**Kick-off: autopilot servo actuator**

A state flying-training service is refitting its light aircraft with autopilots, bought by tender. It needs the servo actuator that moves each flight control through a short length of chain on a sprocket. We will build 300 a year.

**Duty**
- Pull 226 N in the chain, over 360 mm each way from centre. Chain speed at least 18 mm/s at that pull and 24 mm/s unloaded. The aircraft's own stops end the travel.
- Without power the control must move freely, with at most 10 N of drag at the chain.
- With the servo engaged, the pilot must overpower it with at most 350 N at the chain. If anything inside jams, 1000 N must free the control.
- The output must bear 500 N across its shaft, including 100 N of rigging tension in each run of chain.
- 28 V DC, 20 W in steady running.
- At most 145 mm wide, 140 mm high and 200 mm deep, without chain and plug. At most 2.8 kg.
- The service's workshops must grease the gearing and reset the overpowering force with hand tools, without opening the case.

**It must fit**
- ISO 606 05B chain, running 29.6 mm in front of the mounting face.
- A flat airframe bracket with four M4 screws. From the sprocket's axis, seen from the front (right, up): −38, 11.5; −38, −7; 32.5, 21; 32.5, −21 mm.
- The autopilot's amplifier: ±28 V pulses, 0.5 A steady and 1.5 A at the start. It wants a rate signal within ±2 V and a position signal from its 10 V reference.
- A nine-way D-sub plug to MIL-DTL-24308, and an M3 bonding strap.

**Surroundings:** an unheated fuselage bay, −40 to +70 °C, dusty but dry, with engine vibration; tests to DO-160.

We turn, mill, grind, cut gears, weld, work sheet and assemble electronics. Our suppliers include moulders, forges, die, sand and investment foundries, heat treaters, platers, spring makers and catalogue houses.

The designer's answer:

**1. Fifteen teeth set every torque.** A 15-tooth 05B sprocket has a pitch circle of 8/sin 12° = 38.5 mm and moves 120 mm of chain a turn, so the travel is three turns each way. The pull of 226 N becomes 4.35 N m, the overpowering limit 6.7 N m and the jam limit 19.2 N m. Thirty teeth would halve the turns, but their tips would reach 40 mm and cover the bracket screws, 39 mm out. Nine teeth have a root radius of 9 mm, which leaves no room for a drive screw beside the hub. Three posts stop the chain from jumping: it passes them at 3 mm and must lift 4.5 mm to jump. Seven tapped holes let them follow the chain's direction.

**2. Gearing that the pilot can turn backwards.** A worm would save a stage, but it locks, so both safety clutches would have to sit behind it at full output torque. I take a 25:1 planetary gearmotor and two spur passes of 18:72 teeth, module 0.8. One 16:1 pass with the same pinion would need a 230 mm wheel.
- Torque: 0.35 N m × 16 × 0.96 = 5.4 N m, against 4.35.
- Speed: 213 rpm / 16 gives 26.6 mm/s free. About 165 rpm under load gives 20.6 mm/s.
- The second pinion's teeth carry about 210 N on an 8 mm face: 210/(8 × 0.8 × 0.31) = 106 MPa. Both pinions and the output wheel are 42CrMo4 with hardened teeth.

**3. Release between gearhead and spur gears.** Ahead of the gearhead, an engage clutch would leave the pilot turning 25:1 backwards. On the output it would need over 5 N m. Between them it sees at most 1.36 × 1.1/(4 × 0.98) = 0.38 N m, and a bought 39 mm electromagnetic clutch holds 1.1 N m. Without current its spring frees the gear train. There is no brake.

**4. Overpowering through an oiled slip clutch.** On the output shaft it would need four times the spring force at the same diameter, so it sits on the layshaft. The first wheel is clamped between two sintered bronze washers by six disc springs: 2 faces × 0.1 × 545 N × 12.4 mm = 1.35 N m. The servo then drives with 5.3 N m and yields at 5.5. With 10 % less friction it still drives 4.8 N m; with 10 % more it yields at 6.1 N m, or 317 N. The springs are pressed 3 mm in all, so wear changes the force slowly. The nut locks on the shaft's flats every 60 degrees, in steps of about 3 %. On the bench it goes to the last step that stays below 1.36 N m. Set two steps looser, the clutch would drive only 4.28 N m after low friction, a nut step and 0.1 mm of wear, and miss the pull.

**5. One brass screw for a jam behind that clutch.** The slip clutch can't relieve a jammed output wheel. The sprocket is therefore driven only by a brass screw with a 2.7 mm neck: 5.73 mm² × about 235 MPa × 11.8 mm = 15.9 N m, or 826 N in the chain. The sprocket then turns on the hub behind its circlip. Screw and hub have a left-hand M2.5 thread, because a steel screw from stock would fit a right-hand one and could hold a jam beyond 1000 N.

**6. 500 N on an overhung shaft.** The chain runs 38.6 mm ahead of the front bearing's middle, and the bearings stand 48 mm apart. The front one carries 500 × 86.6/48 = 902 N, plus up to 40 N from the gears; a 6900 is rated at about 1.27 kN static. With high friction in the slip clutch, the pilot's 317 N and the rigging tension make 517 N, or 933 N there plus the same 40. The 10 mm shaft sees 500 × 38.6/98.2 = 197 MPa there, against a yield point of about 750 MPa for 42CrMo4 at 30 HRC. The load turns round the shaft, so fatigue at that press fit and at the hub pin's hole, where the keyway also runs, must still be worked out. Two 6 mm plates on three pillars hold the output shaft and layshaft as a cage. Its 30 mm spigot fits the front wall and reaches round the front of the loaded bearing.

**7. A case that opens on a slant.** A deep box with a rear cover would put the front bores over 100 mm down. I split the case at 48 degrees instead, midway between motor axis and output. The upper half takes the finished cage and the lower one the finished drive, output and pinion shaft each lie 27.5 mm from the split, and the sloping walls leave the sand easily. The clamp screws lie across the case, so they also push the halves along the split; two 6 mm dowels take that thrust. Their corner bosses are 23 mm wide, so the root of the upper left one begins 5 mm from the bracket screw's axis. At 27 mm it would begin 1 mm from it, inside the bracket's hole. The 24 mm clamp screws, shortened from 25 mm ones, still hold in at least 8 mm of thread.

**8. A drive that drops in.** Gearmotor, clutch and tachogenerator hang on one milled bracket, dowelled to two ribs. An Oldham disc joins them to the pinion shaft: it takes 0.5 mm of offset and lets the drive be lowered from the split. It is PEEK, because I estimate 105 °C beside the coil.

**9. Rate and position.** The tachogenerator is geared up 80:28 and runs at 609 rpm; at 3 V per 1000 rpm that is 1.8 V. A ten-turn potentiometer is geared 72:44 from the output wheel. Six output turns are 9.8 of its own, which leaves about 20 degrees of output at each end. It slips at its ends, so running past one end and back three turns and 20 degrees centres it.

**10. Wires that can't be crossed.** Eight wires run from the D-sub to a terminal board, on which the suppression parts still have to be laid out. Its five plugs have 2, 3, 4, 5 and 8 ways. No wire crosses a moving joint. The potentiometer's lead crosses the split, with 210 mm of coil so the halves can lie side by side.

**Making, at 300 a year**
- Housing halves: A356 sand castings, since the volume doesn't justify die-casting tools. They need draft from the split, 4 mm walls, and stock where faces are milled.
- Shafts and gears: turned and hobbed, with run-out beside the teeth; journals ground.
- Cage plates: cut and milled from 6061 plate, with all bearing seats in a plate bored in one set-up.
- Bracket: milled 6061. Entry plates: laser-cut sheet.
- Hub and its spacer: stainless steel, because they stand in the open.
- Bought: gearmotor, clutch, Oldham disc, tachogenerator, potentiometer, four 6900 and two 625 bearings, springs, friction washers, connectors, pins and screws.

**Assembly**
1. Build the slip clutch on the layshaft, run it in and set it on a torque bench.
2. Close both shafts between the cage plates; screw the cage into the upper half.
3. Build the drive on its bracket.
4. Push the pinion shaft into the lower half from the front; add wave washer, circlip, spacer and front bearing.
5. Fit entry, board and harness. Put on the Oldham disc, lower the drive in and plug the leads.
6. Grease the gears, close the halves and tighten the clamp screws.
7. Fit guard plate, hub, sprocket, circlip, shear screw and posts. Test, then lock-wire the clamp screws.

**Service:** a grease nozzle reaches the output wheel through a cap in the left wall. Through the right cap a pin holds the slip nut while the sprocket is turned. The shear screw comes out clockwise.

**Check against the brief**

| Target | Verdict |
|---|---|
| 226 N | Met by calculation: 5.3 N m against 4.35. With 10 % less friction it is 4.8, and a nut step and 0.1 mm of wear make that 4.8 × 0.97 × 0.98 = 4.56: to be tested |
| 360 mm each way | Met: three turns |
| 18 and 24 mm/s | Met by calculation: 20.6 and 26.6 |
| 10 N drag | To be tested |
| Overpowered at 350 N | To be tested, also with cold oil: 317 N with 10 % more friction is only 9 % under the limit |
| Jam freed at 1000 N | About 826 N; each brass batch to be tested |
| 500 N across the shaft | Bearing met by calculation: about 0.94 kN on a front one rated at 1.27 kN. The shaft's fatigue strength isn't shown yet |
| 20 W | Met at room temperature: 28 × (0.5 + 0.19) = 19.3 W. At −40 °C the coil starts at 0.25 A, which makes 21 W. Warmed by the same 35 °C as in a 70 °C bay, it settles at 0.21 A: 28 × 0.71 = 19.9 W, so close that it has to be tested |
| 145 × 140 × 200 mm | Met: 130.5 × 125 × 177, over screw locks, cap, posts and bosses |
| 2.8 kg | Estimated at 2.2 to 2.5 kg; to be weighed |
| Grease and reset while closed | Reset and output wheel met; greasing the first gear pass through the right cap's hole to be tested |
| Chain, plug, strap | Met: 05B teeth 29.6 mm ahead of the face, nine-way D-sub, M3 screw |
| Amplifier | Motor rated at 0.5 A and potentiometer on 10 V: met. The motor's starting current has to be measured against the 1.5 A. The rate signal of 1.83 V is only 9 % under 2 V, so it has to be measured at full speed; if it passes 2 V, the terminal board needs a divider |
| Bracket | Screws met, but it needs an opening for the guard plate, which stands 3 mm proud of the face: without one, missed. Beside the upper left screw its outer edge must also end within 5 mm of the screw's axis, where the root of a corner boss begins. Can the buyer keep to that edge and open the bracket to 68 mm, and is it strong enough with 38.6 − 34 = 4.6 mm from the nearest screw's axis to the opening? |
| Temperature, dust, vibration | To be tested to DO-160, and radio interference too once the suppression parts are laid out |

**Weak spots that stay open**
- Low friction leaves only about 10 % over the required pull, of which a nut step takes 3 % and 0.1 mm of wear about 2 %.
- The shear screw's load reverses: 5.3 N m puts 78 MPa of shear on its neck each way. Its fatigue life has to be worked out with the notch, and needs a test. A steel screw must never replace it. The left-hand thread keeps out those from stock, but not one made for it, which could hold a jam beyond 1000 N.
- Shearing it loads the front output bearing with about 1.9 kN, so that bearing is then replaced.
- The case isn't sealed: bearing shields, machined joints, the entry's packing and the caps' rings only hold back dust.

**The bracket still needs the buyer's answer**

If it can't be opened, a guard plate that stays behind the face has to be worked out. The model that follows has neither that plate nor the board's suppression parts. The buyer's answer on the bracket, the layout of those parts and the fatigue sums for output shaft and shear screw hold up its release.

design.py (build123d, millimetres) builds the pieces and their assembly, and ends with product, the parts list, where each made piece names the folder of its shop programs. Its other words: bodies: what moves as one, the first standing still; joins: how the copies of a body hold; joints: a tree, each at 0 in the pose drawn; couples: gears, screws, belts and cables; cables: drawn only; order: each copy with the way it comes from, and how far; show: about six seconds of the product at work; stands: false if it is held, hung or bolted down; mounted: what a wall, door or bench holds; part_of: the larger machine; yearly: how many are made in a year; spec: the ratings, loads, sizes and flows of such a product; drives: what moves each axis; tools: tool points with their payload. Part 1 of 3:

FILE: design.py
"""Single-axis autopilot servo actuator with a chain sprocket.

Power path: gearmotor, engage clutch, Oldham disc, pinion shaft, slip gear, slip clutch, layshaft, second pinion,
output wheel, output shaft, key, hub, shear screw, sprocket.
x runs right and z up from the lower left corner of the housing, y from its output face to the rear.
"""

import functools
import math

from build123d import *


# ---- Housing: two sand castings that meet on a slanted plane through the middle
WIDTH, HEIGHT = 108, 125
DEPTH = 130
SPLIT = 48  # slope of the split plane
WALL, FRONT_WALL = 4, 6.5
DRAFT_OUT, DRAFT_IN = 1, 1.5  # the output face has no draft: it is milled flat and square to the shafts for the airframe bracket
CORNER_R, EDGE_R, BOSS_EDGE_R, BOSS_ROOT_R, ROOT_R, SEAM = 5, 3, 3.5, 3, 2.5, 0.5
SPLIT_END, ROOM_END = 80, 75  # half the length of the split face, outside and inside
BOSS_W, BOSS_H, BOSS_RISE = 23, 28, 12  # the width leaves the airframe bracket 5 mm beside its upper left screw
BOSS_END = 46.6  # where the split leaves a boss, from the middle
CLAMP_EDGE, CLAMP_OUT = 12, 6  # clamp screw from the top or bottom, and from the face
SPOT = 0.3  # depth of the spot faces
CLAMP_SEAT_D, CLAMP_HEAD_D, CLAMP_HEAD_L, CLAMP_WASHER_T, CLAMP_TURN = 10, 9, 5.2, 1.6, 10
CLAMP_L = 24  # stock screws of 25, shortened by 1 so that they end inside the bosses
SEAT_CUTTER_D, SEAT_FLOOR = 10, 0.8  # the inner screw seats are side-milled
# Tightened to 2 N m, each clamp screw pushes the halves along the split with 1 kN. Two dowels at one end take it.
# The front one enters a reamed hole; the rear one a slot along the depth, which leaves their distance free
SPLIT_DOWEL, SPLIT_DOWEL_IN, SPLIT_DOWELS = (6, 14), 8, [(62, y) for y in (1.5, DEPTH - 1.5)]
DOWEL_PAD = 18  # the rear wall is as thick as the front one this far from each end of the split
DOWEL_HOLE, DOWEL_SLOT = 7, 0.8  # depth of the sliding holes, free length of the slot
DOWEL_GRIP, DOWEL_PLAY = 0.02, 0.03  # on diameter
PRY_D, PRY_IN, PRY_DEEP = 16, 3, 1.5  # a notch for a screwdriver at each end of the split
MOUNT_HOLES_UPPER = [(31, 98.5), (101.5, 108), (101.5, 66)]  # M4, for the airframe bracket
MOUNT_HOLE_LOWER = (31, 80)
MOUNT_CSK_D = 4.6
MOUNT_DEEP, MOUNT_DEEP_UPPER = 10, 14  # all four run through the wall, which is thickest at the upper right one
PAD_Y, PAD_STOCK, PAD_HALF, PAD_DEEP = 8.5, 3.5, 22, 46  # seat of the gear cage
PAD_CUTTER_D, RIB_CUTTER_D, RIB_TAP = 12, 16, 9.5
RIB_T, RIB_INNER, RIB_STOCK, RIB_SEAT, RIB_DOWEL_IN = 11, 20.5, 1.5, 35, 6  # two ribs carry the motor bracket
STUB_X, STUB_D, STUB_STOCK, STUB_CUTTER_D = 6.5, 6, 1.5, 10  # cones on the inside of the left wall carry its threads
LEAD_IN = 0.3

# ---- Gear train: 25:1 gearhead and two passes of 18:72 give 400:1
MODULE, PINION_TEETH, WHEEL_TEETH, POT_TEETH = 0.8, 18, 72, 44
FINE_MODULE, TACH_GEAR_TEETH, TACH_PINION_TEETH = 0.5, 80, 28
BACKLASH, SPLIT_BACKLASH = 0.04, 0.08  # on each gear; the first pass has one gear in each half of the housing
PASS_CENTRES = MODULE * (PINION_TEETH + WHEEL_TEETH) / 2
POT_CENTRES = MODULE * (POT_TEETH + WHEEL_TEETH) / 2
TACH_CENTRES = FINE_MODULE * (TACH_GEAR_TEETH + TACH_PINION_TEETH) / 2
POT_BEARING = 166  # direction of the potentiometer from the output


def polar(centre, radius, angle):
    return centre[0] + radius * math.cos(math.radians(angle)), centre[1] + radius * math.sin(math.radians(angle))


def heading(a, b):
    return math.degrees(math.atan2(b[1] - a[1], b[0] - a[0]))


# ---- Axes, as (x, z)
ORIGIN = (0, 0)
OUTPUT, INPUT = (69, 87), (39, 38)
OPEN = 90 - SPLIT  # direction in which the upper half lifts off
LAY = polar(INPUT, PASS_CENTRES, heading(INPUT, OUTPUT) - math.degrees(math.acos(math.dist(INPUT, OUTPUT) / 2 / PASS_CENTRES)))
TACH = polar(INPUT, TACH_CENTRES, OPEN + 180)
POT = polar(OUTPUT, POT_CENTRES, POT_BEARING)

# ---- Bearings: bore, outside, width, land of the inner ring, bore of the outer ring
MAIN_BEARING, LAY_BEARING = (10, 22, 6, 13.2, 18.4), (5, 16, 5, 8.5, 13)
# The 6900s are ordered with C3 clearance. Only their inner rings are pressed; the outer ones slide in H7 seats
MAIN_LIP_D, LAY_LIP_D = 18.5, 13
MAIN_WAVE, LAY_WAVE = (21.6, 17.8, 0.3, 1.2), (15.6, 12.8, 0.2, 0.9)  # outside, inside, sheet, working height
TIGHT, SLIP = 0.01, 0.02  # on diameter: journals, and what is pushed on by hand
CIRCLIP_SLOT = 1.1  # DIN 471 and 472
# A second bearing stands behind the exposed one, in the same H7 bore. A circlip and a wave washer lie between their outer rings
INPUT_BOSS_D, INPUT_BOSS_H, INPUT_BOSS_DRAFT, INPUT_BORE_L = 29, 7, 10, 15.5
INPUT_CIRCLIP_Y, INPUT_SPACER_L = MAIN_BEARING[2], 2.2
INPUT_GROOVE_Y = INPUT_CIRCLIP_Y - 0.05
INPUT_BEARINGS_Y = (0, INPUT_CIRCLIP_Y + INPUT_SPACER_L)

# ---- Guard plate and posts
GUARD_D, GUARD_T, GUARD_SEAT_Y = 67, 5, 2  # thickness and seat
GUARD_Y = GUARD_SEAT_Y - GUARD_T
GUARD_SEAT_D = GUARD_D + 0.6
GUARD_RELIEF_Y = GUARD_SEAT_Y + 0.3  # the plate clears the lower half, and lifts off with the upper one
PILOT_D, GUARD_PILOT_L, GUARD_BORE, GUARD_TAP = 30, 1.2, 14, 10.5
POST_CIRCLE = 29  # the chain passes the posts at 3 mm, and must lift 4.5 to jump a tooth
POSTS = [(108, 55), (270, 3), (201, -32)]  # place on the circle, direction of the slot
SPARE_HOLES = [42, 90, 180, 292]
GUARD_SCREWS = [(28.5, 0, -55), (20, 163, 24)]  # radius, place, direction of the slot
GUARD_CSK_D, POST_CSK_D = 6.5, 4.4
SUNK_SCREW, SUNK_D, SUNK_DEEP = (28.5, 18), 6.6, 3.5  # depth
POST_D, POST_L, POST_WASHER_T, POST_STUD = 6.5, 31.2, 0.8, 5.5
POST_RELIEF = (3, 1.3)  # diameter, width
SLOT_W, SLOT_DEEP = 1.2, 1.5

# ---- Sprocket for ISO 606 05B chain, and its hub
CHAIN_PITCH, ROLLER_D, SPROCKET_TEETH = 8, 5, 15
SPROCKET_PCD = CHAIN_PITCH / math.sin(math.pi / SPROCKET_TEETH)
SPROCKET_D, SPROCKET_T, SPROCKET_Y = 42.4, 2.8, -31
SEAT_R, SEAT_ANGLE, FLANK_R = 0.505 * ROLLER_D, 140 - 90 / SPROCKET_TEETH, 0.12 * ROLLER_D * (SPROCKET_TEETH + 2)
FLANK_SWEEP = 20
BEVEL_FROM_D, BEVEL = 32.5, 0.55
FIRST_TOOTH = -4  # from the spanner holes
OUTPUT_ANGLE, CIRCLIP_ANGLE = 15, 113  # of the spanner holes, of the circlip's gap
SPANNER_R, SPANNER_D, SPANNER_CSK_D, DRIVE_SCREW_R = 12, 4, 4.6, 11.8
DRIVE_HEAD_D, DRIVE_HEAD_L, DRIVE_KEY = 4.5, 2.5, 2
# The screw alone drives the sprocket, both ways: its shank has a long, close fit in the hub, and its neck a round root.
# If anything jams inside the case, the pilot shears the neck. The sprocket then turns freely on the hub, behind its circlip
# The M2.5 thread of screw and hub is left-hand, so that no steel screw from stock goes in
DRIVE_HOLE_D, DRIVE_HOLE_DEEP, DRIVE_SHANK_L, DRIVE_THREAD, DRIVE_SCREW_L = 3, 6.5, 9, 2.5, 13
DRIVE_NECK_D, DRIVE_NECK_R, DRIVE_SOCKET_DEEP = 2.7, 0.5, 1.3
DRIVE_RELIEF = (1.9, 0.7)  # diameter, width
HUB_NOSE_D, HUB_Y = 15, -34
HUB_FLANGE_D, HUB_FLANGE_T, HUB_BODY_D, HUB_L, HUB_SCREW_Z, SPANNER_DEEP = 29.5, 10, 20, 26, 21.5, 3
HUB_PIN_Y = -14.5  # a spring pin across hub and shaft keeps the hub on
HUB_NOSE_L = SPROCKET_Y + SPROCKET_T - HUB_Y
KEY_W, KEY_L, KEY_SHAFT_DEEP, KEY_HUB_DEEP = 3, 16, 1.8, 1.4  # DIN 6885 A
KEY_Y = -17
SHAFT_D, SHAFT_TIP_Y = 10, -29
SPACER_D, SPACER_PLAY = 13, 0.2  # the hub's spacer has end play, so that the pin finds its holes

# ---- Gear cage
PLATE_T, PILLAR_L, SPIGOT_L, SPIGOT_EDGE = 6, 40.5, 5, 0.5
FRONT_PLATE_Y = PAD_Y + PLATE_T  # the faces between which the pillars stand
REAR_PLATE_Y = FRONT_PLATE_Y + PILLAR_L
PILLARS = [(95.5, 23.5), (44, 113), (38, 69)]
PILLAR_D, PILLAR_SPIGOT_D, PILLAR_SPIGOT_L, PILLAR_TAP = 10, 6, 3, 11
CAGE_CIRCLE, CAGE_ANGLES, CAGE_DOWEL_ANGLE = 20.5, (OPEN - 60, OPEN + 60, OPEN + 180), 285
CAGE_SCREWS = [polar(OUTPUT, CAGE_CIRCLE, a) for a in CAGE_ANGLES]
CAGE_DOWEL, CAGE_DOWEL_IN = polar(OUTPUT, CAGE_CIRCLE, CAGE_DOWEL_ANGLE), 4.5
CLUTCH_ROOM = 23.5  # radius that the plates leave free round the input
M4_CSK_D, M3_CSK_D, FLUSH = 9.1, 6.86, 0.07  # for ISO 10642 heads
OUT_BEARING_Y = 6
REAR_BEARING_Y = REAR_PLATE_Y - 1
LAY_BEARING_Y = FRONT_PLATE_Y - LAY_BEARING[2]

# ---- Output wheel
WHEEL_Y, WHEEL_HUB_D, WHEEL_HUB_L, WHEEL_FACE, WHEEL_BORE, WHEEL_ROOT_R = 36.5, 20, 8, 8, 12, 1
WHEEL_HOLE_D, WHEEL_HOLES = 12, [polar(ORIGIN, 18, 30 + 60 * k) for k in range(6)]
WHEEL_PIN = (3, 20)
COLLAR_D, COLLAR_L = 14, 4

# ---- Slip clutch on the layshaft. It runs oiled: 2 faces x 0.1 x 545 N x 12.4 mm = 1.35 N m, set on a torque bench after running in, and never above 1.36.
# The springs are pressed 3 mm in all, so 0.1 mm of wear costs 2 %, and it takes 0.9 mm to come down to the payload
DISC_D, DISC_Y, DISC_T = 31.5, 15, 2
LINING_D, LINING_BORE, LINING_T = 32, 18, 1.5
SLIP_FACE, SLIP_WEB, SLIP_RECESS_D, SLIP_RECESS, SLIP_BORE = 5, 2.5, 32.4, 2, 16
BUSH_BORE, BUSH_L, BUSH_COLLAR_D, BUSH_COLLAR_T, BUSH_GRIP, BUSH_PLAY = 13, 4.5, 17.5, 1, 0.03, 0.07
LAY_D, LAY_PITCH, LAY_FLATS, LAY_THREAD_L, LAY_SHOULDER_D = 12, 1, 10, 8.5, 8
PRESSURE_T, PRESSURE_PLAY, PRESSURE_CORNER_R = 2.8, 0.06, 1.5
SPRING_OD, SPRING_ID, SPRING_T, SPRING_HIGH, SPRINGS = 25, 12.2, 0.7, 1.095, 6  # 1.6 high when free
NUT_D, NUT_T, NUT_SCREW, NUT_PIN_HOLE = 26, 5, (2.5, 8), (2.5, 4)
NUT_TAPS, NUT_PIN_HOLES = (0, 120, 240), (60, 180, 300)  # one tapped hole faces a flat every 60 degrees, which is 3 % of the torque
SLIP_WEB_Y = DISC_Y + DISC_T + LINING_T
SLIP_Y = SLIP_WEB_Y - SLIP_RECESS
PRESSURE_Y = SLIP_WEB_Y + SLIP_WEB + LINING_T
SPRING_Y = PRESSURE_Y + PRESSURE_T
NUT_Y = SPRING_Y + SPRINGS * SPRING_HIGH
FLATS_Y = PRESSURE_Y - 1
PINION_Y, PINION_BORE, PINION_HUB_D, PINION_HUB_L, PINION_FACE, PINION_BOSS_D = 38.5, 6, 12, 5.5, 9, 8
PINION_PIN = (2, 10)

# ---- Pinion shaft, engage clutch and motor
INPUT_ANGLE = OPEN  # the set screws face the open side
FIRST_PINION_Y, FIRST_PINION_FACE, INPUT_BODY_D, INPUT_TIP_Y = 15, 7, 12, 0.3
CENTRE_HOLE_D, CENTRE_HOLE_DEEP = 2, 4
FIRST_PINION_END = FIRST_PINION_Y + FIRST_PINION_FACE
OLDHAM_D, OLDHAM_T, OLDHAM_GAP, TENON_W, TENON_H, TENON_ROOT_R = 16, 6, 0.3, 4, 2.3, 0.5  # the disc slides without play, and takes 0.5 of offset
TENON_Y = FIRST_PINION_END + 0.3
OLDHAM_Y = TENON_Y + OLDHAM_GAP
CLUTCH_Y = OLDHAM_Y + OLDHAM_T + OLDHAM_GAP
CLUTCH_D, CLUTCH_BORE, CLUTCH_FLAT = 39, 6, 0.5
ARMATURE_L, ARMATURE_SPIGOT_D, ARMATURE_SPIGOT_L = 3.6, 8, 5  # the armature runs captive in the rotor; the clutch's maker sets their air gap
ROTOR_Y = CLUTCH_Y + ARMATURE_L
ROTOR_HUB_D, ROTOR_L, ROTOR_SCREW_Z = 12, 23, 18.3
FIELD_Z, FIELD_L, FIELD_LEAD_Z, FIELD_LEADS = 3.5, 12, 11.5, (75, 105)  # leads: degrees from the set screw
TACH_GEAR_HUB_D, TACH_GEAR_HUB_L, TACH_FACE, KEY_HOLE_D = 20, 4.3, 3, 3.2  # the rotor's set screw is reached through the gear's hub
TACH_GEAR_Y = ROTOR_Y + ROTOR_L - TACH_FACE - TACH_GEAR_HUB_L
TACH_GEAR_SCREW_Z = ROTOR_Y + ROTOR_SCREW_Z - TACH_GEAR_Y
TACH_PINION_HUB_D, TACH_PINION_HUB_L, TACH_PINION_FACE = 10, 5, 3.5
TACH_PINION_Y = TACH_GEAR_Y + TACH_GEAR_HUB_L - TACH_PINION_HUB_L - 0.25
BRACKET_Y, BRACKET_T, WEB_T, CHANNEL_HALF = 56.5, 10, 3.5, 18.5
BRACKET_HALF, BRACKET_FOOT, BRACKET_TOP, BRACKET_SCREW, BRACKET_DOWEL = 34, 8.5, 3.5, 25, 31  # from the motor's axis
BRACKET_MID_Y, BRACKET_DOWEL_HOLE = BRACKET_Y + BRACKET_T / 2, 5
CLUTCH_POST = (12, -21.5)
MOTOR_Y = BRACKET_Y + WEB_T
MOTOR_D, GEARHEAD_L, CAN_L, MOTOR_PILOT_D, MOTOR_PCD, MOTOR_SHAFT_L = 32, 25, 35, 16, 26, 18
MOTOR_LUG_Z, MOTOR_LUG_GAP, MOTOR_LUG_R = 55, 6, 19
TACH_D, TACH_L, TACH_PILOT_D, TACH_PCD, TACH_SHAFT_D, TACH_SHAFT_L, TACH_LUG_GAP = 20, 30, 8, 14, 3, 12.5, 10
TACH_SINK_D, TACH_SINK, SMALL_FLAT = 4.5, 1.8, 0.3
LUG_L = 3

# ---- Position potentiometer
POT_D, POT_L, POT_BUSH_D, POT_BUSH_L, POT_SHAFT_D, POT_SHAFT_L, POT_LUG_GAP = 22, 19, 10, 9, 6, 21, 4
POT_Y, POT_HOLE_D = REAR_PLATE_Y + PLATE_T, POT_BUSH_D + 0.1
POT_GEAR_HUB_D, POT_GEAR_HUB_L, POT_GEAR_FACE = 13, 6, 4
POT_GEAR_Y = POT_Y - POT_SHAFT_L

# ---- Side walls, as (y, z): electrical entry, blind boss, inspection caps, bonding screw
ENTRY, ENTRY_SCREWS = (25, 62), 20
LOZENGE_R, LOZENGE_END_R = 14.5, 5
PACKING_T, LOZENGE_T, NECK_L, GREEN_T = 3, 2, 6.5, 1.5
NECK_D, NECK_R = 27, 2.5
WINDOW_W, WINDOW_H, WINDOW_R, NECK_SCREWS = 11.4, 20, 3, 9  # the way of the harness, and a screw on each side of it
NECK_SLOTS = [(12.8, 0.9), (5, 4.2)]  # width and depth, for the socket's flange and its nuts
GREEN_W, GREEN_H, GREEN_R = 40, 50, 3
ENTRY_SPACER_D = 8
BLIND_BOSS, BLIND_BOSS_D, BLIND_BOSS_H = (15.5, 17), 18, 3
CAP, CAP_D, CAP_T, CAP_SEAL_D, CAP_SEAL_T = (24, 101.5), 28, 3.5, 24, 1.5
CAP_THREAD, CAP_PITCH, CAP_STUD, CAP_RELIEF, CAP_SLOT = 20, 1, 5.2, (18.6, 1.6), (2.5, 1.5)
NUT_CAP = (NUT_Y + NUT_T / 2, LAY[1])  # in the right wall, facing the slip nut
BOND, BOND_COLLAR_L, BOND_TAP = (3, 109.5), 5, 6.5

# ---- Terminal board and harness
BOARD, BOARD_W, BOARD_H, BOARD_T, STANDOFF_L, STANDOFF_STUD, STANDOFF_CSK_D = (102, 84), 38, 50, 1.6, 6, 6, 3.6
BOARD_X = STUB_X + STANDOFF_L
BOARD_HOLES = [(a, b) for a in (-15, 15) for b in (-21, 21)]
# No two plugs have the same number of ways, so none can be crossed. Name, ways, place
HEADERS = {"J1": ("Harness", 8, 0, -11), "J2": ("Motor", 2, 6, -20.5), "J3": ("Clutch", 4, -12, -2), "J4": ("Tach", 3, -4.25, -20.5), "J5": ("Pot", 5, 0, 20)}
HEADER_PITCH, HEADER_H, HEADER_HOLE_D, PLUG_TOP, PLUG_PLAY, LATCH_W = 2.5, 7.6, 0.95, 9.8, 0.1, 3  # JST XA
CLIP, CLIP_D, CLIP_T, CLIP_REACH, CLIP_WASHER_T = (56, 74), 5, 1.2, 10.5, 0.8
CLIP_STACK = 2 * CLIP_T + 0.02
POT_CLIP, POT_CLIP_D, POT_CLIP_REACH = (49, 99.5), 3, 9.5  # on the rear plate, as (x, z)
POT_CLIP_SCREW = (POT_CLIP[0], POT_CLIP[1] - POT_CLIP_REACH)
WIRE_D, WIRE_GAP, POT_WIRE_D, POT_WIRE_GAP = 1, 1.15, 1.3, 1.35
COIL, COIL_Y, COIL_R, COIL_PITCH, COIL_TURNS = (72, 100), 70, 7.5, 6, 4.5  # of the potentiometer's lead

# ---- Circlip DIN 471 15 x 1
EXTERNAL_CIRCLIP_T = 1  # ring thickness
EXTERNAL_CIRCLIP_LUG = 3.6  # height of the lugs, across the ring
EXTERNAL_CIRCLIP_B = 2.2  # ring's width opposite the gap
EXTERNAL_CIRCLIP_HOLE = 1.7  # plier holes
EXTERNAL_CIRCLIP_WIDE = 3.4  # width of a lug, along the ring
EXTERNAL_CIRCLIP_GROOVE = 14.3  # groove diameter
EXTERNAL_CIRCLIP_GAP = 3.3  # gap between the lugs, fitted

# ---- Circlip DIN 472 22 x 1
INTERNAL_CIRCLIP_T = 1  # ring thickness
INTERNAL_CIRCLIP_LUG = 4.2  # height of the lugs, across the ring
INTERNAL_CIRCLIP_B = 2.5  # ring's width opposite the gap
INTERNAL_CIRCLIP_HOLE = 2  # plier holes
INTERNAL_CIRCLIP_GROOVE = 23  # groove diameter
INTERNAL_CIRCLIP_GAP = 5.1  # gap between the lugs, fitted

# ---- Socket: D-sub DE-9 with pins, MIL-DTL-24308 shell size 1, mounted behind the green plate
SOCKET_W, SOCKET_H, SOCKET_R, SOCKET_SHEET = 8.36, 16.92, 2.6, 0.4  # inside the front shell
SOCKET_FLANGE, SOCKET_NUT_D, SOCKET_NUT_L = (12.55, 30.8, 0.8), 4.6, 3  # the flange's ends stand 2 past the neck
SOCKET_FRONT, SOCKET_BACK, SOCKET_CUPS, SOCKET_PIN_L = 5.9, 4.5, 8.5, 13.7  # from the face of its flange
SOCKET_PIN_D, SOCKET_GRIP = 1, 0.03
SOCKET_PINS = [(side * 1.42, (k - (ways - 1) / 2) * 2.77) for side, ways in ((1, 5), (-1, 4)) for k in range(ways)]
SCREW_LOCKS = [(0, 12.5), (0, -12.5)]
LOCK_THREAD, LOCK_PITCH, LOCK_ACROSS, LOCK_H, LOCK_STUD, LOCK_TAP = 2.85, 0.635, 4.75, 4.8, 5, 3.8  # 4-40 UNC

UP = (Align.CENTER, Align.CENTER, Align.MIN)
DOWN = (Align.CENTER, Align.CENTER, Align.MAX)
SIN, COS = math.sin(math.radians(SPLIT)), math.cos(math.radians(SPLIT))
PITCH = {2: 0.4, 2.5: 0.45, 3: 0.5, 4: 0.7, 5: 0.8}


# ======================================================================== sketches

def broken(profile):
    """The (diameter, z) corners of a turned profile; a third number chamfers its corner."""
    points = []
    for k, (d, z, *edge) in enumerate(profile):
        if not edge:
            points.append((d, z))
            continue
        for other in (profile[k - 1], profile[(k + 1) % len(profile)]):
            share = edge[0] / math.hypot((other[0] - d) / 2, other[1] - z)
            points.append((d + share * (other[0] - d), z + share * (other[1] - z)))
    return points


def half_section(profile):
    with BuildSketch(Plane.XZ, mode=Mode.PRIVATE) as section:
        corners = [(d / 2, z) for d, z in broken(profile)]
        make_face(Wire.make_polygon(corners).edges())
    return section.sketch


def belt(circles):
    """The outline that runs anticlockwise round (centre, radius) circles; a negative radius is a hollow."""
    pairs = list(zip(circles, circles[1:] + circles[:1]))
    normals = [heading(a, b) - math.degrees(math.acos((r - s) / math.dist(a, b))) for (a, r), (b, s) in pairs]
    with BuildSketch(mode=Mode.PRIVATE) as outline:
        with BuildLine():
            for k, ((a, r), (b, s)) in enumerate(pairs):
                wrap = (normals[k] - normals[k - 1]) % 360 - 360 * (r < 0)
                ThreePointArc(*(polar(a, r, normals[k - 1] + wrap * share) for share in (0, 0.5, 1)))
                Line(polar(a, r, normals[k]), polar(b, s, normals[k]))
        make_face()
    return outline.sketch


def tip_d(module, teeth):
    return module * (teeth + 2)


def tooth_gaps(module, teeth, backlash=BACKLASH):
    """What the hob takes out of a blank: 20 degree involute gaps, with a tooth on +x."""
    base, root = module * teeth / 2 * math.cos(math.radians(20)), module * (teeth / 2 - 1.25)
    involute = lambda r: math.tan(a := math.acos(min(base / r, 1))) - a
    half = lambda r: math.degrees((math.pi * module / 2 + backlash) / (module * teeth) + involute(r) - involute(module * teeth / 2))
    start, out = max(base, root), tip_d(module, teeth) / 2 + 0.02
    flank = [start, (2 * start + out) / 3, out]
    with BuildSketch(mode=Mode.PRIVATE) as gap:
        with BuildLine():
            for side in (1, -1):
                ThreePointArc(*(polar(ORIGIN, r, side * half(r)) for r in flank))
                if start > root:
                    Line(polar(ORIGIN, root, side * half(root)), polar(ORIGIN, start, side * half(start)))
            Line(polar(ORIGIN, root, half(root)), polar(ORIGIN, root, -half(root)))
            Polyline(polar(ORIGIN, out, half(out)), (out + 0.3, 0), polar(ORIGIN, out, -half(out)))
        make_face()
    return Sketch([gap.face().rotate(Axis.Z, (k + 0.5) * 360 / teeth) for k in range(teeth)])


def radial(z, angle=0):
    """A plane through the axis at height z, whose normal points outward at that angle."""
    return Plane(origin=(0, 0, z), x_dir=(0, 0, 1), z_dir=(*polar(ORIGIN, 1, angle), 0))


def bore(d, deep):
    Cylinder(d / 2, deep, align=DOWN, mode=Mode.SUBTRACT)


def countersink(d):
    Cone(0, d / 2, d / 2, align=DOWN, mode=Mode.SUBTRACT)


def seat(d, deep):
    """A bore that something fits, with its lead-in."""
    bore(d, deep)
    Cone(d / 2, d / 2 + LEAD_IN, LEAD_IN, align=DOWN, mode=Mode.SUBTRACT)


def tapped(d, deep):
    """A blind thread; its core hole goes two pitches further."""
    bore(d, deep)
    bore(d - PITCH[d], deep + 2 * PITCH[d])


def groove(d, start, width):
    with BuildSketch(Plane.XY.offset(start), mode=Mode.PRIVATE) as ring:
        Circle(d / 2 + 2)
        Circle(d / 2, mode=Mode.SUBTRACT)
    extrude(ring.sketch, width, dir=(0, 0, 1), mode=Mode.SUBTRACT)


def about_output(*places):
    return [(x - OUTPUT[0], z - OUTPUT[1]) for x, z in places]


# ======================================================================== housing
# A half lies on its split face: X along the split, Y the depth, Z away from the split.

def slanted(a, b):
    return a * COS - b * SIN, a * SIN + b * COS


def in_upper(place):
    return slanted(place[0] - WIDTH / 2, place[1] - HEIGHT / 2)


def in_lower(place):
    return slanted(WIDTH / 2 - place[0], HEIGHT / 2 - place[1])


def on_face(place, y):
    """A plane across the depth through (X, Z), looking out of the output face."""
    return Plane(origin=(place[0], y, place[1]), x_dir=(COS, 0, SIN), z_dir=(0, -1, 0))


def on_side(across, y):
    """A plane across the width through (X, Z), looking out of the half's own side wall."""
    return Plane(origin=(across[0], y, across[1]), x_dir=(0, 1, 0), z_dir=(COS, 0, SIN))


def on_left(place, x=0):
    return on_side(in_lower((x, place[1])), place[0])


def on_right(place, inset=0):
    return on_side(in_upper((WIDTH - inset, place[1])), place[0])


def slope(angle):
    return math.tan(math.radians(angle))


BELOW = 8  # the drafted faces run on this far past the split
SHAFT_IN_HALF = in_upper(OUTPUT)  # the input lies at the same place in the lower half
RIB_TOP = SHAFT_IN_HALF[1] + BRACKET_FOOT
CLAMP_DEPTHS = (-CLAMP_OUT, DEPTH + CLAMP_OUT)
CLAMP_SEATS = [(SPOT, HEIGHT - CLAMP_EDGE), (WIDTH - BOSS_W + SPOT, CLAMP_EDGE)]
CAP_SPOT_D = CAP_SEAL_D + 1
SPOT_FACES = [*(((y, HEIGHT - CLAMP_EDGE), CLAMP_SEAT_D) for y in CLAMP_DEPTHS), (BOND, 7)]
GUARD_TAPS = [polar(OUTPUT, r, a) for r, a, *_ in (*GUARD_SCREWS, SUNK_SCREW)]
ENTRY_HOLES = [(0, ENTRY_SCREWS), (0, -ENTRY_SCREWS), (NECK_SCREWS, 0), (-NECK_SCREWS, 0)]
ENTRY_TAPS = [(ENTRY[0] + a, ENTRY[1] + b) for a, b in ENTRY_HOLES]
PRY_NOTCHES = [(side * (SPLIT_END - PRY_IN + PRY_D / 2), DEPTH / 2, 0) for side in (1, -1)]
STANDOFFS = [(BOARD[0] + a, BOARD[1] + b) for a, b in BOARD_HOLES]
CLIP_SCREW = (CLIP[0], CLIP[1] + CLIP_REACH)


def trough(wall, end, radius):
    """A half seen along the depth: two walls of the box, and a drafted flat at each end of the split."""
    a, b, t = WIDTH / 2 - wall, HEIGHT / 2 - wall, slope(2)
    left, right = (b - end * SIN) / (COS - t * SIN), (a - end * COS) / (SIN - t * COS)
    with BuildSketch(Plane.XZ, mode=Mode.PRIVATE) as section:
        Polygon((end + t * BELOW, -BELOW), (end - t * right, right), slanted(a, b), (t * left - end, left), (-end - t * BELOW, -BELOW), align=None)
        fillet(section.vertices().sort_by(Axis.Y)[2:], radius)
    return section.sketch


def wedge(front, rear, draft, faced=False):
    """A half seen along the split: its two end faces with their draft, which facing takes off the front one."""
    t = slope(draft)
    lean = 0 if faced else t
    with BuildSketch(Plane.YZ, mode=Mode.PRIVATE) as section:
        Polygon((front - lean * BELOW, -BELOW), (rear + t * BELOW, -BELOW), (rear - t * HEIGHT, HEIGHT), (front + lean * HEIGHT, HEIGHT), align=None)
    return section.sketch


def boss_sections():
    """The two corner bosses, drawn on past the walls."""
    a, b, t, far = WIDTH / 2 - BOSS_W, HEIGHT / 2 - BOSS_H, slope(2), SPLIT_END + 15
    left, right = (BOSS_END * COS - a) / (SIN - t * COS), (BOSS_END * SIN - b) / (COS - t * SIN)
    with BuildSketch(Plane.XZ, mode=Mode.PRIVATE) as sections:
        Polygon((t * BELOW - BOSS_END, -BELOW), (-BOSS_END - t * left, left), top := slanted(-a, HEIGHT / 2 + 10), (-far, top[1]), (-far, -BELOW), align=None)
        Polygon((far, -BELOW), (far, (top := slanted(WIDTH / 2 + 10, -b))[1]), top, (BOSS_END + t * right, right), (BOSS_END - t * BELOW, -BELOW), align=None)
        fillet([v for v in sections.vertices() if abs(v.X) < BOSS_END + 1 and v.Y > -BELOW + 1], CORNER_R)
    return sections.sketch


@functools.cache
def outer_body():
    far = SPLIT_END + 15
    with BuildPart(mode=Mode.PRIVATE) as body:
        extrude(boss_sections(), 2 * DEPTH, both=True)
        extrude(wedge(-BOSS_RISE, DEPTH + BOSS_RISE, DRAFT_OUT), far, both=True, mode=Mode.INTERSECT)
        extrude(wedge(0, DEPTH, DRAFT_OUT, faced=True), far, both=True)
        rise = lambda e: abs(e.center().Y - DEPTH / 2) - DEPTH / 2
        inner = lambda: [e for e in body.edges() if e.bounding_box().size.Y < 2 and abs(e.center().X) < SPLIT_END - 5 and -BELOW + 1 < e.center().Z < BOSS_H]
        fillet([e for e in inner() if rise(e) < 1], BOSS_ROOT_R)
        fillet([e for e in inner() if rise(e) > BOSS_RISE - 1], BOSS_EDGE_R)
        extrude(trough(0, SPLIT_END, CORNER_R), 2 * DEPTH, both=True, mode=Mode.INTERSECT)
        walls = [f for f in body.faces() if f.bounding_box().size.Y > DEPTH / 2 and f.center().Z > -BELOW + 0.1]
        fillet([e for f in walls for e in f.edges() if e.bounding_box().size.Y < DEPTH / 2], EDGE_R)
    return body.part


@functools.cache
def outer_half():
    """The broken edges of the two halves make the groove of the seam."""
    with BuildPart(mode=Mode.PRIVATE) as half:
        add(outer_body())
        split(bisect_by=Plane.XY)
        chamfer(half.faces().sort_by(Axis.Z)[0].edges(), SEAM)
    return half.part


def room(front_wall):
    with BuildPart(mode=Mode.PRIVATE) as hollow:
        extrude(trough(WALL, ROOM_END, EDGE_R + 0.5), 2 * DEPTH, both=True)
        extrude(wedge(front_wall, DEPTH - WALL, DRAFT_IN), SPLIT_END, both=True, mode=Mode.INTERSECT)
        fillet([e for e in hollow.edges() if e.bounding_box().size.Y < DEPTH / 2 and e.center().Z > -BELOW + 0.1], EDGE_R)
        with BuildSketch(Plane.XY.offset(-BELOW)):  # pads behind the rear bosses
            with Locations(*((side * ROOM_END, DEPTH - FRONT_WALL + WALL) for side in (1, -1))):
                Trapezoid(2 * DOWEL_PAD + 4 * WALL, 2 * WALL, 45, rotation=180)
        extrude(amount=HEIGHT / 3, taper=-DRAFT_IN, mode=Mode.SUBTRACT)
    return hollow.part


def upper_room():
    """The hollow of the upper half leaves a pad for the gear cage."""
    with BuildPart(mode=Mode.PRIVATE) as pad:
        with BuildSketch(Plane.XY.offset(-BELOW)):
            with Locations((SHAFT_IN_HALF[0], PAD_Y + 1)):
                Trapezoid(2 * PAD_HALF + 11, 16, 45)
        extrude(amount=HEIGHT, taper=-DRAFT_OUT)
        add(room(FRONT_WALL + PAD_STOCK), mode=Mode.SUBTRACT)
    return room(FRONT_WALL) - pad.part


def blind_boss():
    with BuildPart(mode=Mode.PRIVATE) as boss:
        with Locations(on_left(BLIND_BOSS)):
            Cone(BLIND_BOSS_D / 2 + BLIND_BOSS_H, BLIND_BOSS_D / 2, BLIND_BOSS_H, align=UP)
        fillet(boss.edges().filter_by(GeomType.CIRCLE).sort_by(SortBy.RADIUS)[0], EDGE_R)
    return boss.part


def lower_room():
    """The hollow of the lower half leaves two ribs for the motor bracket, a boss for the pinion shaft's bearings, and the cones on the left wall."""
    with BuildPart(mode=Mode.PRIVATE) as pad:
        with Locations(on_face(SHAFT_IN_HALF, WALL)):
            high = INPUT_BORE_L - WALL
            Cone(INPUT_BOSS_D / 2, INPUT_BOSS_D / 2 + high * slope(INPUT_BOSS_DRAFT), high, align=DOWN)
        add(room(FRONT_WALL + INPUT_BOSS_H), mode=Mode.SUBTRACT)
    with BuildPart(mode=Mode.PRIVATE) as hollow:
        add(room(FRONT_WALL))
        with BuildSketch(Plane.XY.offset(RIB_TOP - RIB_STOCK)):
            with Locations(*((SHAFT_IN_HALF[0] + side * (RIB_INNER + WIDTH / 4), BRACKET_MID_Y) for side in (1, -1))):
                RectangleRounded(WIDTH / 2, RIB_T, ROOT_R)
        extrude(amount=BOSS_H, taper=-DRAFT_IN, mode=Mode.SUBTRACT)
        fillet(hollow.edges(Select.NEW), ROOT_R - 0.5)
        add(pad.part, mode=Mode.SUBTRACT)
        fillet(hollow.edges(Select.NEW), ROOT_R)
        with Locations(*(on_left(p, WALL - 1) for p in (*ENTRY_TAPS, *STANDOFFS, CLIP_SCREW))):
            high = STUB_X + STUB_STOCK - WALL + 1
            Cone(STUB_D / 2, STUB_D / 2 + high, high, align=DOWN, mode=Mode.SUBTRACT)
    return hollow.part


def make_upper_housing():
    with BuildPart() as half:
        add(outer_half())
        add(upper_room(), mode=Mode.SUBTRACT)
        with BuildSketch():  # seat of the gear cage
            with Locations((SHAFT_IN_HALF[0], PAD_Y + PAD_CUTTER_D / 2)):
                SlotCenterToCenter(2 * PAD_HALF, PAD_CUTTER_D)
        extrude(amount=PAD_DEEP, mode=Mode.SUBTRACT)
        dowel_d = SPLIT_DOWEL[0] + DOWEL_PLAY
        with Locations(Location((*SPLIT_DOWELS[0], 0), (180, 0, 0))):
            seat(dowel_d, DOWEL_HOLE)
        for d, deep, taper in ((dowel_d, DOWEL_HOLE, 0), (dowel_d + 2 * LEAD_IN, LEAD_IN, 45)):
            with BuildSketch():
                with Locations(SPLIT_DOWELS[1]):
                    SlotCenterToCenter(DOWEL_SLOT, d, rotation=90)
            extrude(amount=deep, taper=taper, mode=Mode.SUBTRACT)
        with Locations(on_face(SHAFT_IN_HALF, GUARD_SEAT_Y)):
            Cylinder(GUARD_SEAT_D / 2, GUARD_T, align=UP, mode=Mode.SUBTRACT)
            seat(PILOT_D, MOUNT_DEEP)
        with Locations(*(on_face(in_upper(p), GUARD_SEAT_Y) for p in CAGE_SCREWS)):
            bore(4.5, MOUNT_DEEP)
            countersink(M4_CSK_D)
        with Locations(on_face(in_upper(CAGE_DOWEL), GUARD_SEAT_Y)):
            bore(3 + DOWEL_PLAY, MOUNT_DEEP)
        with Locations(*(on_face(in_upper(p), GUARD_SEAT_Y) for p in GUARD_TAPS)):
            tapped(3, GUARD_TAP)
        with Locations(*(on_face(in_upper(p), 0) for p in MOUNT_HOLES_UPPER)):
            tapped(4, MOUNT_DEEP_UPPER)
            countersink(MOUNT_CSK_D)
        with Locations(on_right(NUT_CAP, SPOT)):
            Cylinder(CAP_SPOT_D / 2, WALL, align=UP, mode=Mode.SUBTRACT)
            bore(CAP_THREAD, WALL + 1)
        with Locations(*(on_side(in_upper((x + BOSS_W + 1, z)), y) for x, z in CLAMP_SEATS for y in CLAMP_DEPTHS)):
            bore(5, BOSS_W + 1)  # M5, right through the boss
    return half.part


def make_lower_housing():
    x = SHAFT_IN_HALF[0]
    with BuildPart() as half:
        add(outer_half())
        add(blind_boss())
        add(lower_room(), mode=Mode.SUBTRACT)
        with Locations(*((x + side * (RIB_SEAT - RIB_CUTTER_D / 2), BRACKET_MID_Y) for side in (1, -1))):
            Box(RIB_CUTTER_D, 2 * RIB_T, RIB_TOP, align=UP, mode=Mode.SUBTRACT)  # seats of the motor bracket
        with Locations(*(Location((x + side * BRACKET_SCREW, BRACKET_MID_Y, RIB_TOP), (180, 0, 0)) for side in (1, -1))):
            tapped(4, RIB_TAP)
        with Locations(*(Location((x + side * BRACKET_DOWEL, BRACKET_MID_Y, RIB_TOP), (180, 0, 0)) for side in (1, -1))):
            seat(3 - DOWEL_GRIP, RIB_DOWEL_IN)
        with Locations(*(Location((-u, y, 0), (180, 0, 0)) for u, y in SPLIT_DOWELS)):
            seat(SPLIT_DOWEL[0] - DOWEL_GRIP, SPLIT_DOWEL_IN)
        with Locations(*PRY_NOTCHES):
            Cylinder(PRY_D / 2, PRY_DEEP, align=UP, mode=Mode.SUBTRACT)
        with Locations(on_face(in_lower(OUTPUT), GUARD_RELIEF_Y)):
            Cylinder(GUARD_SEAT_D / 2, GUARD_T, align=UP, mode=Mode.SUBTRACT)
        with Locations(on_face(SHAFT_IN_HALF, 0)):
            seat(MAIN_BEARING[1], INPUT_BORE_L)
        with Locations(on_face(SHAFT_IN_HALF, INPUT_GROOVE_Y)):
            bore(INTERNAL_CIRCLIP_GROOVE, CIRCLIP_SLOT)
        with Locations(on_face(in_lower(MOUNT_HOLE_LOWER), 0)):
            bore(4, MOUNT_DEEP)
            countersink(MOUNT_CSK_D)
        for y, way in ((-SEAT_FLOOR, 1), (DEPTH + SEAT_FLOOR, -1)):  # seats of the lower clamp screws
            with BuildSketch(on_face(in_lower((CLAMP_SEATS[1][0] - SEAT_CUTTER_D / 2, CLAMP_EDGE)), y)):
                SlotCenterToCenter(CLAMP_SEAT_D, SEAT_CUTTER_D, rotation=90)
            extrude(amount=way * BOSS_RISE, mode=Mode.SUBTRACT)
        with Locations(*(on_left((y, height), start) for start, height in CLAMP_SEATS for y in CLAMP_DEPTHS)):
            bore(5.5, BOSS_W)
        for place, d in (*SPOT_FACES, (CAP, CAP_SPOT_D)):
            with Locations(on_left(place, SPOT)):
                Cylinder(d / 2, WALL, align=UP, mode=Mode.SUBTRACT)
        with BuildSketch(on_left(ENTRY)):
            RectangleRounded(WINDOW_W, WINDOW_H, WINDOW_R)
        extrude(amount=-STUB_X - STUB_STOCK, mode=Mode.SUBTRACT)
        for places, d in (([CAP], CAP_THREAD), ([CLIP_SCREW], 4), (ENTRY_TAPS + STANDOFFS, 3)):
            with Locations(*map(on_left, places)):
                bore(d, STUB_X + STUB_STOCK if d < STUB_D else WALL + 1)
        with Locations(*(on_left(p, STUB_X) for p in (*STANDOFFS, CLIP_SCREW))):
            bore(STUB_CUTTER_D, STUB_STOCK + 1)
        with Locations(*(on_left(p, STUB_X).location * Rot(180, 0, 0) for p in STANDOFFS)):
            countersink(STANDOFF_CSK_D)
        with Locations(on_left(BOND)):
            tapped(3, BOND_TAP)
    return half.part


# ======================================================================== output face
# Turned pieces are revolved from (diameter, z) profiles.

GUARD = [(GUARD_BORE, -GUARD_PILOT_L, 0.3), (PILOT_D - 0.04, -GUARD_PILOT_L, 0.3), (PILOT_D - 0.04, 0), (GUARD_D, 0, 0.3), (GUARD_D, GUARD_T, 0.3), (GUARD_BORE, GUARD_T, 0.3)]
POST_HOLES = [polar(ORIGIN, POST_CIRCLE, a) for a in sorted([a for a, _ in POSTS] + SPARE_HOLES)]


def make_guard_plate():
    with BuildPart() as plate:
        revolve(half_section(GUARD))
        with Locations(Plane.XY.offset(GUARD_T)):
            with Locations(*POST_HOLES):
                bore(4, GUARD_T)
                countersink(POST_CSK_D)
            with Locations(*about_output(*GUARD_TAPS)):
                bore(3.4, GUARD_T)
            with Locations(*about_output(*GUARD_TAPS[:2])):
                countersink(GUARD_CSK_D)
            with Locations(*about_output(GUARD_TAPS[2])):
                bore(SUNK_D, SUNK_DEEP)
    return plate.part


POST = [(0, -POST_STUD), (4, -POST_STUD, 0.5), (4, 0), (POST_D, 0, 0.2), (POST_D, POST_L, 0.3), (0, POST_L)]


def make_guard_post():
    with BuildPart() as post:
        revolve(half_section(POST))
        groove(POST_RELIEF[0], -POST_RELIEF[1], POST_RELIEF[1])
        with Locations((0, 0, POST_L)):
            Box(2 * POST_D, SLOT_W, SLOT_DEEP, align=DOWN, mode=Mode.SUBTRACT)
    return post.part


SPROCKET = [(HUB_NOSE_D, 0, 0.3), (BEVEL_FROM_D, 0), (SPROCKET_D, BEVEL), (SPROCKET_D, SPROCKET_T - BEVEL), (BEVEL_FROM_D, SPROCKET_T), (HUB_NOSE_D, SPROCKET_T, 0.2)]
SPANNER_HOLES, DRIVE_SCREW = [(SPANNER_R, 0), (-SPANNER_R, 0)], (0, -DRIVE_SCREW_R)
SPROCKET_GAPS = [FIRST_TOOTH + (k + 0.5) * 360 / SPROCKET_TEETH for k in range(SPROCKET_TEETH)]


def roller_gap(inset=0):
    """The ISO 606 tooth gap on +x, as three points on each of its arcs: flank, seat, flank. inset moves them into the gap."""
    roller, lean = (SPROCKET_PCD / 2, 0), 180 - SEAT_ANGLE / 2
    centre = polar(roller, SEAT_R + FLANK_R, lean)
    flank = [polar(centre, FLANK_R + inset, lean + 180 + turn) for turn in (FLANK_SWEEP, FLANK_SWEEP / 2, 0)]
    other = [(x, -y) for x, y in reversed(flank)]
    return flank, [flank[-1], polar(roller, SEAT_R - inset, 180), other[0]], other


def make_sprocket():
    with BuildPart() as sprocket:
        revolve(half_section(SPROCKET))
        with BuildSketch(mode=Mode.PRIVATE) as gap:
            with BuildLine():
                for arc in (arcs := roller_gap()):
                    ThreePointArc(*arc)
                Line(arcs[0][0], arcs[-1][-1])
            make_face()
        extrude([gap.face().rotate(Axis.Z, a) for a in SPROCKET_GAPS], SPROCKET_T, both=True, mode=Mode.SUBTRACT)
        with Locations(*((*p, SPROCKET_T) for p in SPANNER_HOLES)):
            bore(SPANNER_D, SPROCKET_T)
            countersink(SPANNER_CSK_D)
        with Locations(DRIVE_SCREW):
            Hole(DRIVE_HOLE_D / 2)
    return sprocket.part


DRIVE_SHANK_D = DRIVE_HOLE_D - SLIP
DRIVE_NECK_Z, DRIVE_RELIEF_Z = -SPROCKET_T, -DRIVE_SHANK_L - DRIVE_RELIEF[1]
SPROCKET_SCREW = [(0, -DRIVE_SCREW_L), (DRIVE_THREAD, -DRIVE_SCREW_L, 0.3), (DRIVE_THREAD, -DRIVE_SHANK_L), (DRIVE_SHANK_D, LEAD_IN - DRIVE_SHANK_L), (DRIVE_SHANK_D, 0),
                  (DRIVE_HEAD_D, 0), (DRIVE_HEAD_D, DRIVE_HEAD_L, 0.25), (0, DRIVE_HEAD_L)]


def make_sprocket_screw():
    """Its shank fits the reamed holes of sprocket and hub, and its neck lies between the two."""
    with BuildPart() as screw:
        revolve(half_section(SPROCKET_SCREW))
        with Locations((0, 0, DRIVE_NECK_Z)):
            Torus(DRIVE_NECK_D / 2 + DRIVE_NECK_R, DRIVE_NECK_R, mode=Mode.SUBTRACT)
        groove(DRIVE_RELIEF[0], DRIVE_RELIEF_Z, DRIVE_RELIEF[1])
        hexagon_socket(DRIVE_KEY, DRIVE_SOCKET_DEEP, DRIVE_HEAD_L)
        with Locations((0, 0, DRIVE_HEAD_L - DRIVE_SOCKET_DEEP)):
            Cone(0, DRIVE_KEY / 2, 0.3 * DRIVE_KEY, align=DOWN, mode=Mode.SUBTRACT)  # the drill's point
    return screw.part


HUB = [(SHAFT_D, 0, 0.2), (HUB_NOSE_D - SLIP, 0, 0.4), (HUB_NOSE_D - SLIP, HUB_NOSE_L), (HUB_FLANGE_D, HUB_NOSE_L, 0.3), (HUB_FLANGE_D, HUB_NOSE_L + HUB_FLANGE_T, 0.3),
       (HUB_BODY_D, HUB_NOSE_L + HUB_FLANGE_T), (HUB_BODY_D, HUB_L, 0.5), (SHAFT_D, HUB_L, 0.3)]
HUB_GROOVE_Z = HUB_NOSE_L - SPROCKET_T - CIRCLIP_SLOT


def make_hub():
    """Keyway on +x; the shear screw is opposite, and the pin lies across."""
    with BuildPart() as hub:
        revolve(half_section(HUB))
        groove(EXTERNAL_CIRCLIP_GROOVE, HUB_GROOVE_Z, CIRCLIP_SLOT)
        Box(SHAFT_D / 2 + KEY_HUB_DEEP, KEY_W, HUB_L, align=(Align.MIN, Align.CENTER, Align.MIN), mode=Mode.SUBTRACT)
        with Locations(Location((0, 0, HUB_NOSE_L), (180, 0, 0))):
            with Locations((0, SPANNER_R), (0, -SPANNER_R)):
                bore(SPANNER_D, SPANNER_DEEP)
            with Locations((-DRIVE_SCREW_R, 0)):
                bore(DRIVE_THREAD, HUB_FLANGE_T)
                bore(DRIVE_HOLE_D, DRIVE_HOLE_DEEP)
        with Locations(radial(HUB_PIN_Y - HUB_Y, 90)):
            Hole(WHEEL_PIN[0] / 2)
        with Locations(radial(HUB_SCREW_Z)):
            Cylinder(4 / 2, HUB_BODY_D, align=UP, mode=Mode.SUBTRACT)
    return hub.part


def sleeve(bore_d, d, length, edge=0.3):
    return [(bore_d, 0, edge), (d, 0, edge), (d, length, edge), (bore_d, length, edge)]


HUB_SPACER = sleeve(SHAFT_D + 0.2, SPACER_D, OUT_BEARING_Y - HUB_Y - HUB_L - SPACER_PLAY, 0.2)


def make_hub_spacer():
    with BuildPart() as spacer:
        revolve(half_section(HUB_SPACER))
    return spacer.part


INPUT_SPACER = sleeve(SHAFT_D + 0.2, SPACER_D, INPUT_SPACER_L, 0.2)


def make_input_spacer():
    with BuildPart() as spacer:
        revolve(half_section(INPUT_SPACER))
    return spacer.part


# ======================================================================== gear train
# On the three shafts z is the depth behind the output face.

OUT_SHOULDER_Y, OUT_END_Y = OUT_BEARING_Y + MAIN_BEARING[2], REAR_BEARING_Y + MAIN_BEARING[2] - 0.2
OUTPUT_SHAFT = [(0, SHAFT_TIP_Y), (SHAFT_D - SLIP, SHAFT_TIP_Y, 0.3), (SHAFT_D - SLIP, OUT_BEARING_Y - 1), (SHAFT_D + TIGHT, OUT_BEARING_Y), (SHAFT_D + TIGHT, OUT_SHOULDER_Y),
                (WHEEL_BORE - 0.2, OUT_SHOULDER_Y, 0.2), (WHEEL_BORE - 0.2, WHEEL_Y - COLLAR_L), (COLLAR_D, WHEEL_Y - COLLAR_L, 0.3), (COLLAR_D, WHEEL_Y, 0.2), (WHEEL_BORE - SLIP, WHEEL_Y),
                (WHEEL_BORE - SLIP, REAR_BEARING_Y, 0.3), (SHAFT_D + TIGHT, REAR_BEARING_Y), (SHAFT_D + TIGHT, OUT_END_Y, 0.5), (0, OUT_END_Y)]
WHEEL_PIN_Z = WHEEL_HUB_L / 2
KEYWAY_END_Y = KEY_Y + KEY_L / 2


def make_output_shaft():
    with BuildPart() as shaft:
        revolve(half_section(OUTPUT_SHAFT))
        with BuildSketch(radial(0).offset(SHAFT_D / 2 - KEY_SHAFT_DEEP)):
            with Locations((SHAFT_TIP_Y, 0)):
                SlotOverall(2 * (KEYWAY_END_Y - SHAFT_TIP_Y), KEY_W)
        extrude(amount=KEY_W, mode=Mode.SUBTRACT)
        with Locations(radial(WHEEL_Y + WHEEL_PIN_Z), radial(HUB_PIN_Y, 90)):
            Hole(WHEEL_PIN[0] / 2)
    return shaft.part


WHEEL_D, PINION_D = tip_d(MODULE, WHEEL_TEETH), tip_d(MODULE, PINION_TEETH)
WHEEL_L = WHEEL_HUB_L + WHEEL_FACE
OUTPUT_WHEEL = [(WHEEL_BORE, 0, 0.3), (WHEEL_HUB_D, 0, 0.5), (WHEEL_HUB_D, WHEEL_HUB_L), (WHEEL_D, WHEEL_HUB_L, 0.3), (WHEEL_D, WHEEL_L, 0.3), (WHEEL_BORE, WHEEL_L, 0.3)]

def make_output_wheel():
    with BuildPart() as wheel:
        revolve(half_section(OUTPUT_WHEEL))
        fillet(wheel.edges().filter_by(GeomType.CIRCLE).filter_by_position(Axis.Z, WHEEL_HUB_L - 0.01, WHEEL_HUB_L + 0.01).sort_by(SortBy.RADIUS)[0], WHEEL_ROOT_R)
        extrude(Pos(0, 0, WHEEL_HUB_L) * tooth_gaps(MODULE, WHEEL_TEETH), WHEEL_FACE, dir=(0, 0, 1), mode=Mode.SUBTRACT)
        with Locations(*WHEEL_HOLES):
            Hole(WHEEL_HOLE_D / 2)
        with Locations(radial(WHEEL_PIN_Z)):
            Hole(WHEEL_PIN[0] / 2)
    return wheel.part


LAY_JOURNAL_D, LAY_SEAT_D, LAY_PLAIN_D = LAY_BEARING[0] + TIGHT / 2, PINION_BORE - SLIP, BUSH_BORE - BUSH_PLAY
LAY_END_Y, LAY_THREAD_Y = REAR_BEARING_Y + LAY_BEARING[2] - 0.2, PINION_Y - LAY_THREAD_L
LAYSHAFT = [(0, LAY_BEARING_Y + 0.2), (LAY_JOURNAL_D, LAY_BEARING_Y + 0.2, 0.4), (LAY_JOURNAL_D, FRONT_PLATE_Y), (LAY_SHOULDER_D, FRONT_PLATE_Y, 0.2), (LAY_SHOULDER_D, DISC_Y),
            (DISC_D, DISC_Y, 0.3), (DISC_D, DISC_Y + DISC_T, 0.2), (LAY_PLAIN_D, DISC_Y + DISC_T), (LAY_PLAIN_D, FLATS_Y, 0.2), (LAY_D, FLATS_Y), (LAY_D, PINION_Y, 0.5), (LAY_SEAT_D, PINION_Y),
            (LAY_SEAT_D, REAR_BEARING_Y - 1.3), (LAY_JOURNAL_D, REAR_BEARING_Y - 0.3), (LAY_JOURNAL_D, LAY_END_Y, 0.4), (0, LAY_END_Y)]
PINION_PIN_Z = PINION_HUB_L / 2


def make_layshaft():
    with BuildPart() as shaft:
        revolve(half_section(LAYSHAFT))
        with Locations(*((side * (LAY_FLATS / 2 + 1), 0, FLATS_Y) for side in (1, -1))):
            Box(2, LAY_D, PINION_Y - FLATS_Y, align=UP, mode=Mode.SUBTRACT)  # the flats drive the pressure plate
        with Locations(radial(PINION_Y + PINION_PIN_Z)):
            Hole(PINION_PIN[0] / 2)
    return shaft.part


SLIP_GEAR = [(SLIP_RECESS_D, 0, 0.2), (WHEEL_D, 0, 0.3), (WHEEL_D, SLIP_FACE, 0.3), (SLIP_RECESS_D, SLIP_FACE), (SLIP_RECESS_D, SLIP_RECESS + SLIP_WEB),
             (SLIP_BORE, SLIP_RECESS + SLIP_WEB, 0.2), (SLIP_BORE, SLIP_RECESS, 0.3), (SLIP_RECESS_D, SLIP_RECESS)]


def make_slip_gear():
    """Its two recesses centre the friction washers."""
    with BuildPart() as gear:
        revolve(half_section(SLIP_GEAR))
        extrude(tooth_gaps(MODULE, WHEEL_TEETH, SPLIT_BACKLASH), SLIP_FACE, dir=(0, 0, 1), mode=Mode.SUBTRACT)
    return gear.part


SLIP_BUSH = [(BUSH_BORE, 0, 0.2), (BUSH_COLLAR_D, 0, 0.2), (BUSH_COLLAR_D, BUSH_COLLAR_T), (SLIP_BORE + BUSH_GRIP, BUSH_COLLAR_T), (SLIP_BORE + BUSH_GRIP, BUSH_L, 0.3), (BUSH_BORE, BUSH_L, 0.2)]


def make_slip_bush():
    """The slip gear turns on it when the clutch gives."""
    with BuildPart() as bush:
        revolve(half_section(SLIP_BUSH))
    return bush.part


SLIP_NUT = [(LAY_D, 0), (NUT_D, 0, 0.2), (NUT_D, NUT_T, 0.3), (LAY_D, NUT_T)]


def make_slip_nut():
    """A pin in a plain hole holds it while the sprocket is turned; a set screw on one of the layshaft's flats locks it."""
    with BuildPart() as nut:
        revolve(half_section(SLIP_NUT))
        for angles, d, deep in ((NUT_TAPS, NUT_SCREW[0], NUT_D / 2), (NUT_PIN_HOLES, *NUT_PIN_HOLE)):
            with Locations(*(radial(NUT_T / 2, a).offset(NUT_D / 2) for a in angles)):
                bore(d, deep)
    return nut.part


def ring(d, bore_d, thick):
    with BuildPart() as washer:
        with BuildSketch():
            Circle(d / 2)
            Circle(bore_d / 2, mode=Mode.SUBTRACT)
        extrude(amount=thick)
    return washer.part


def make_pressure_plate():
    with BuildPart() as plate:
        Cylinder(DISC_D / 2, PRESSURE_T, align=UP)
        with BuildSketch():
            RectangleRounded(LAY_FLATS + PRESSURE_PLAY, LAY_D + PRESSURE_PLAY, PRESSURE_CORNER_R)
        extrude(amount=PRESSURE_T, mode=Mode.SUBTRACT)
    return plate.part


PINION_TEETH_END, PINION_L = PINION_HUB_L + PINION_FACE, REAR_BEARING_Y - PINION_Y
SECOND_PINION = [(PINION_BORE, 0, 0.3), (PINION_HUB_D, 0, 0.3), (PINION_HUB_D, PINION_HUB_L), (PINION_D, PINION_HUB_L, 0.3), (PINION_D, PINION_TEETH_END, 0.3),
                 (PINION_BOSS_D, PINION_TEETH_END), (PINION_BOSS_D, PINION_L), (PINION_BORE, PINION_L, 0.2)]


def make_second_pinion():
    with BuildPart() as pinion:
        revolve(half_section(SECOND_PINION))
        extrude(Pos(0, 0, PINION_HUB_L) * tooth_gaps(MODULE, PINION_TEETH), PINION_FACE, dir=(0, 0, 1), mode=Mode.SUBTRACT)
        with Locations(radial(PINION_PIN_Z)):
            Hole(PINION_PIN[0] / 2)
    return pinion.part


INPUT_JOURNAL_D, INPUT_SHOULDER_Y, INPUT_END_Y = SHAFT_D + TIGHT, INPUT_BEARINGS_Y[1] + MAIN_BEARING[2], TENON_Y + TENON_H
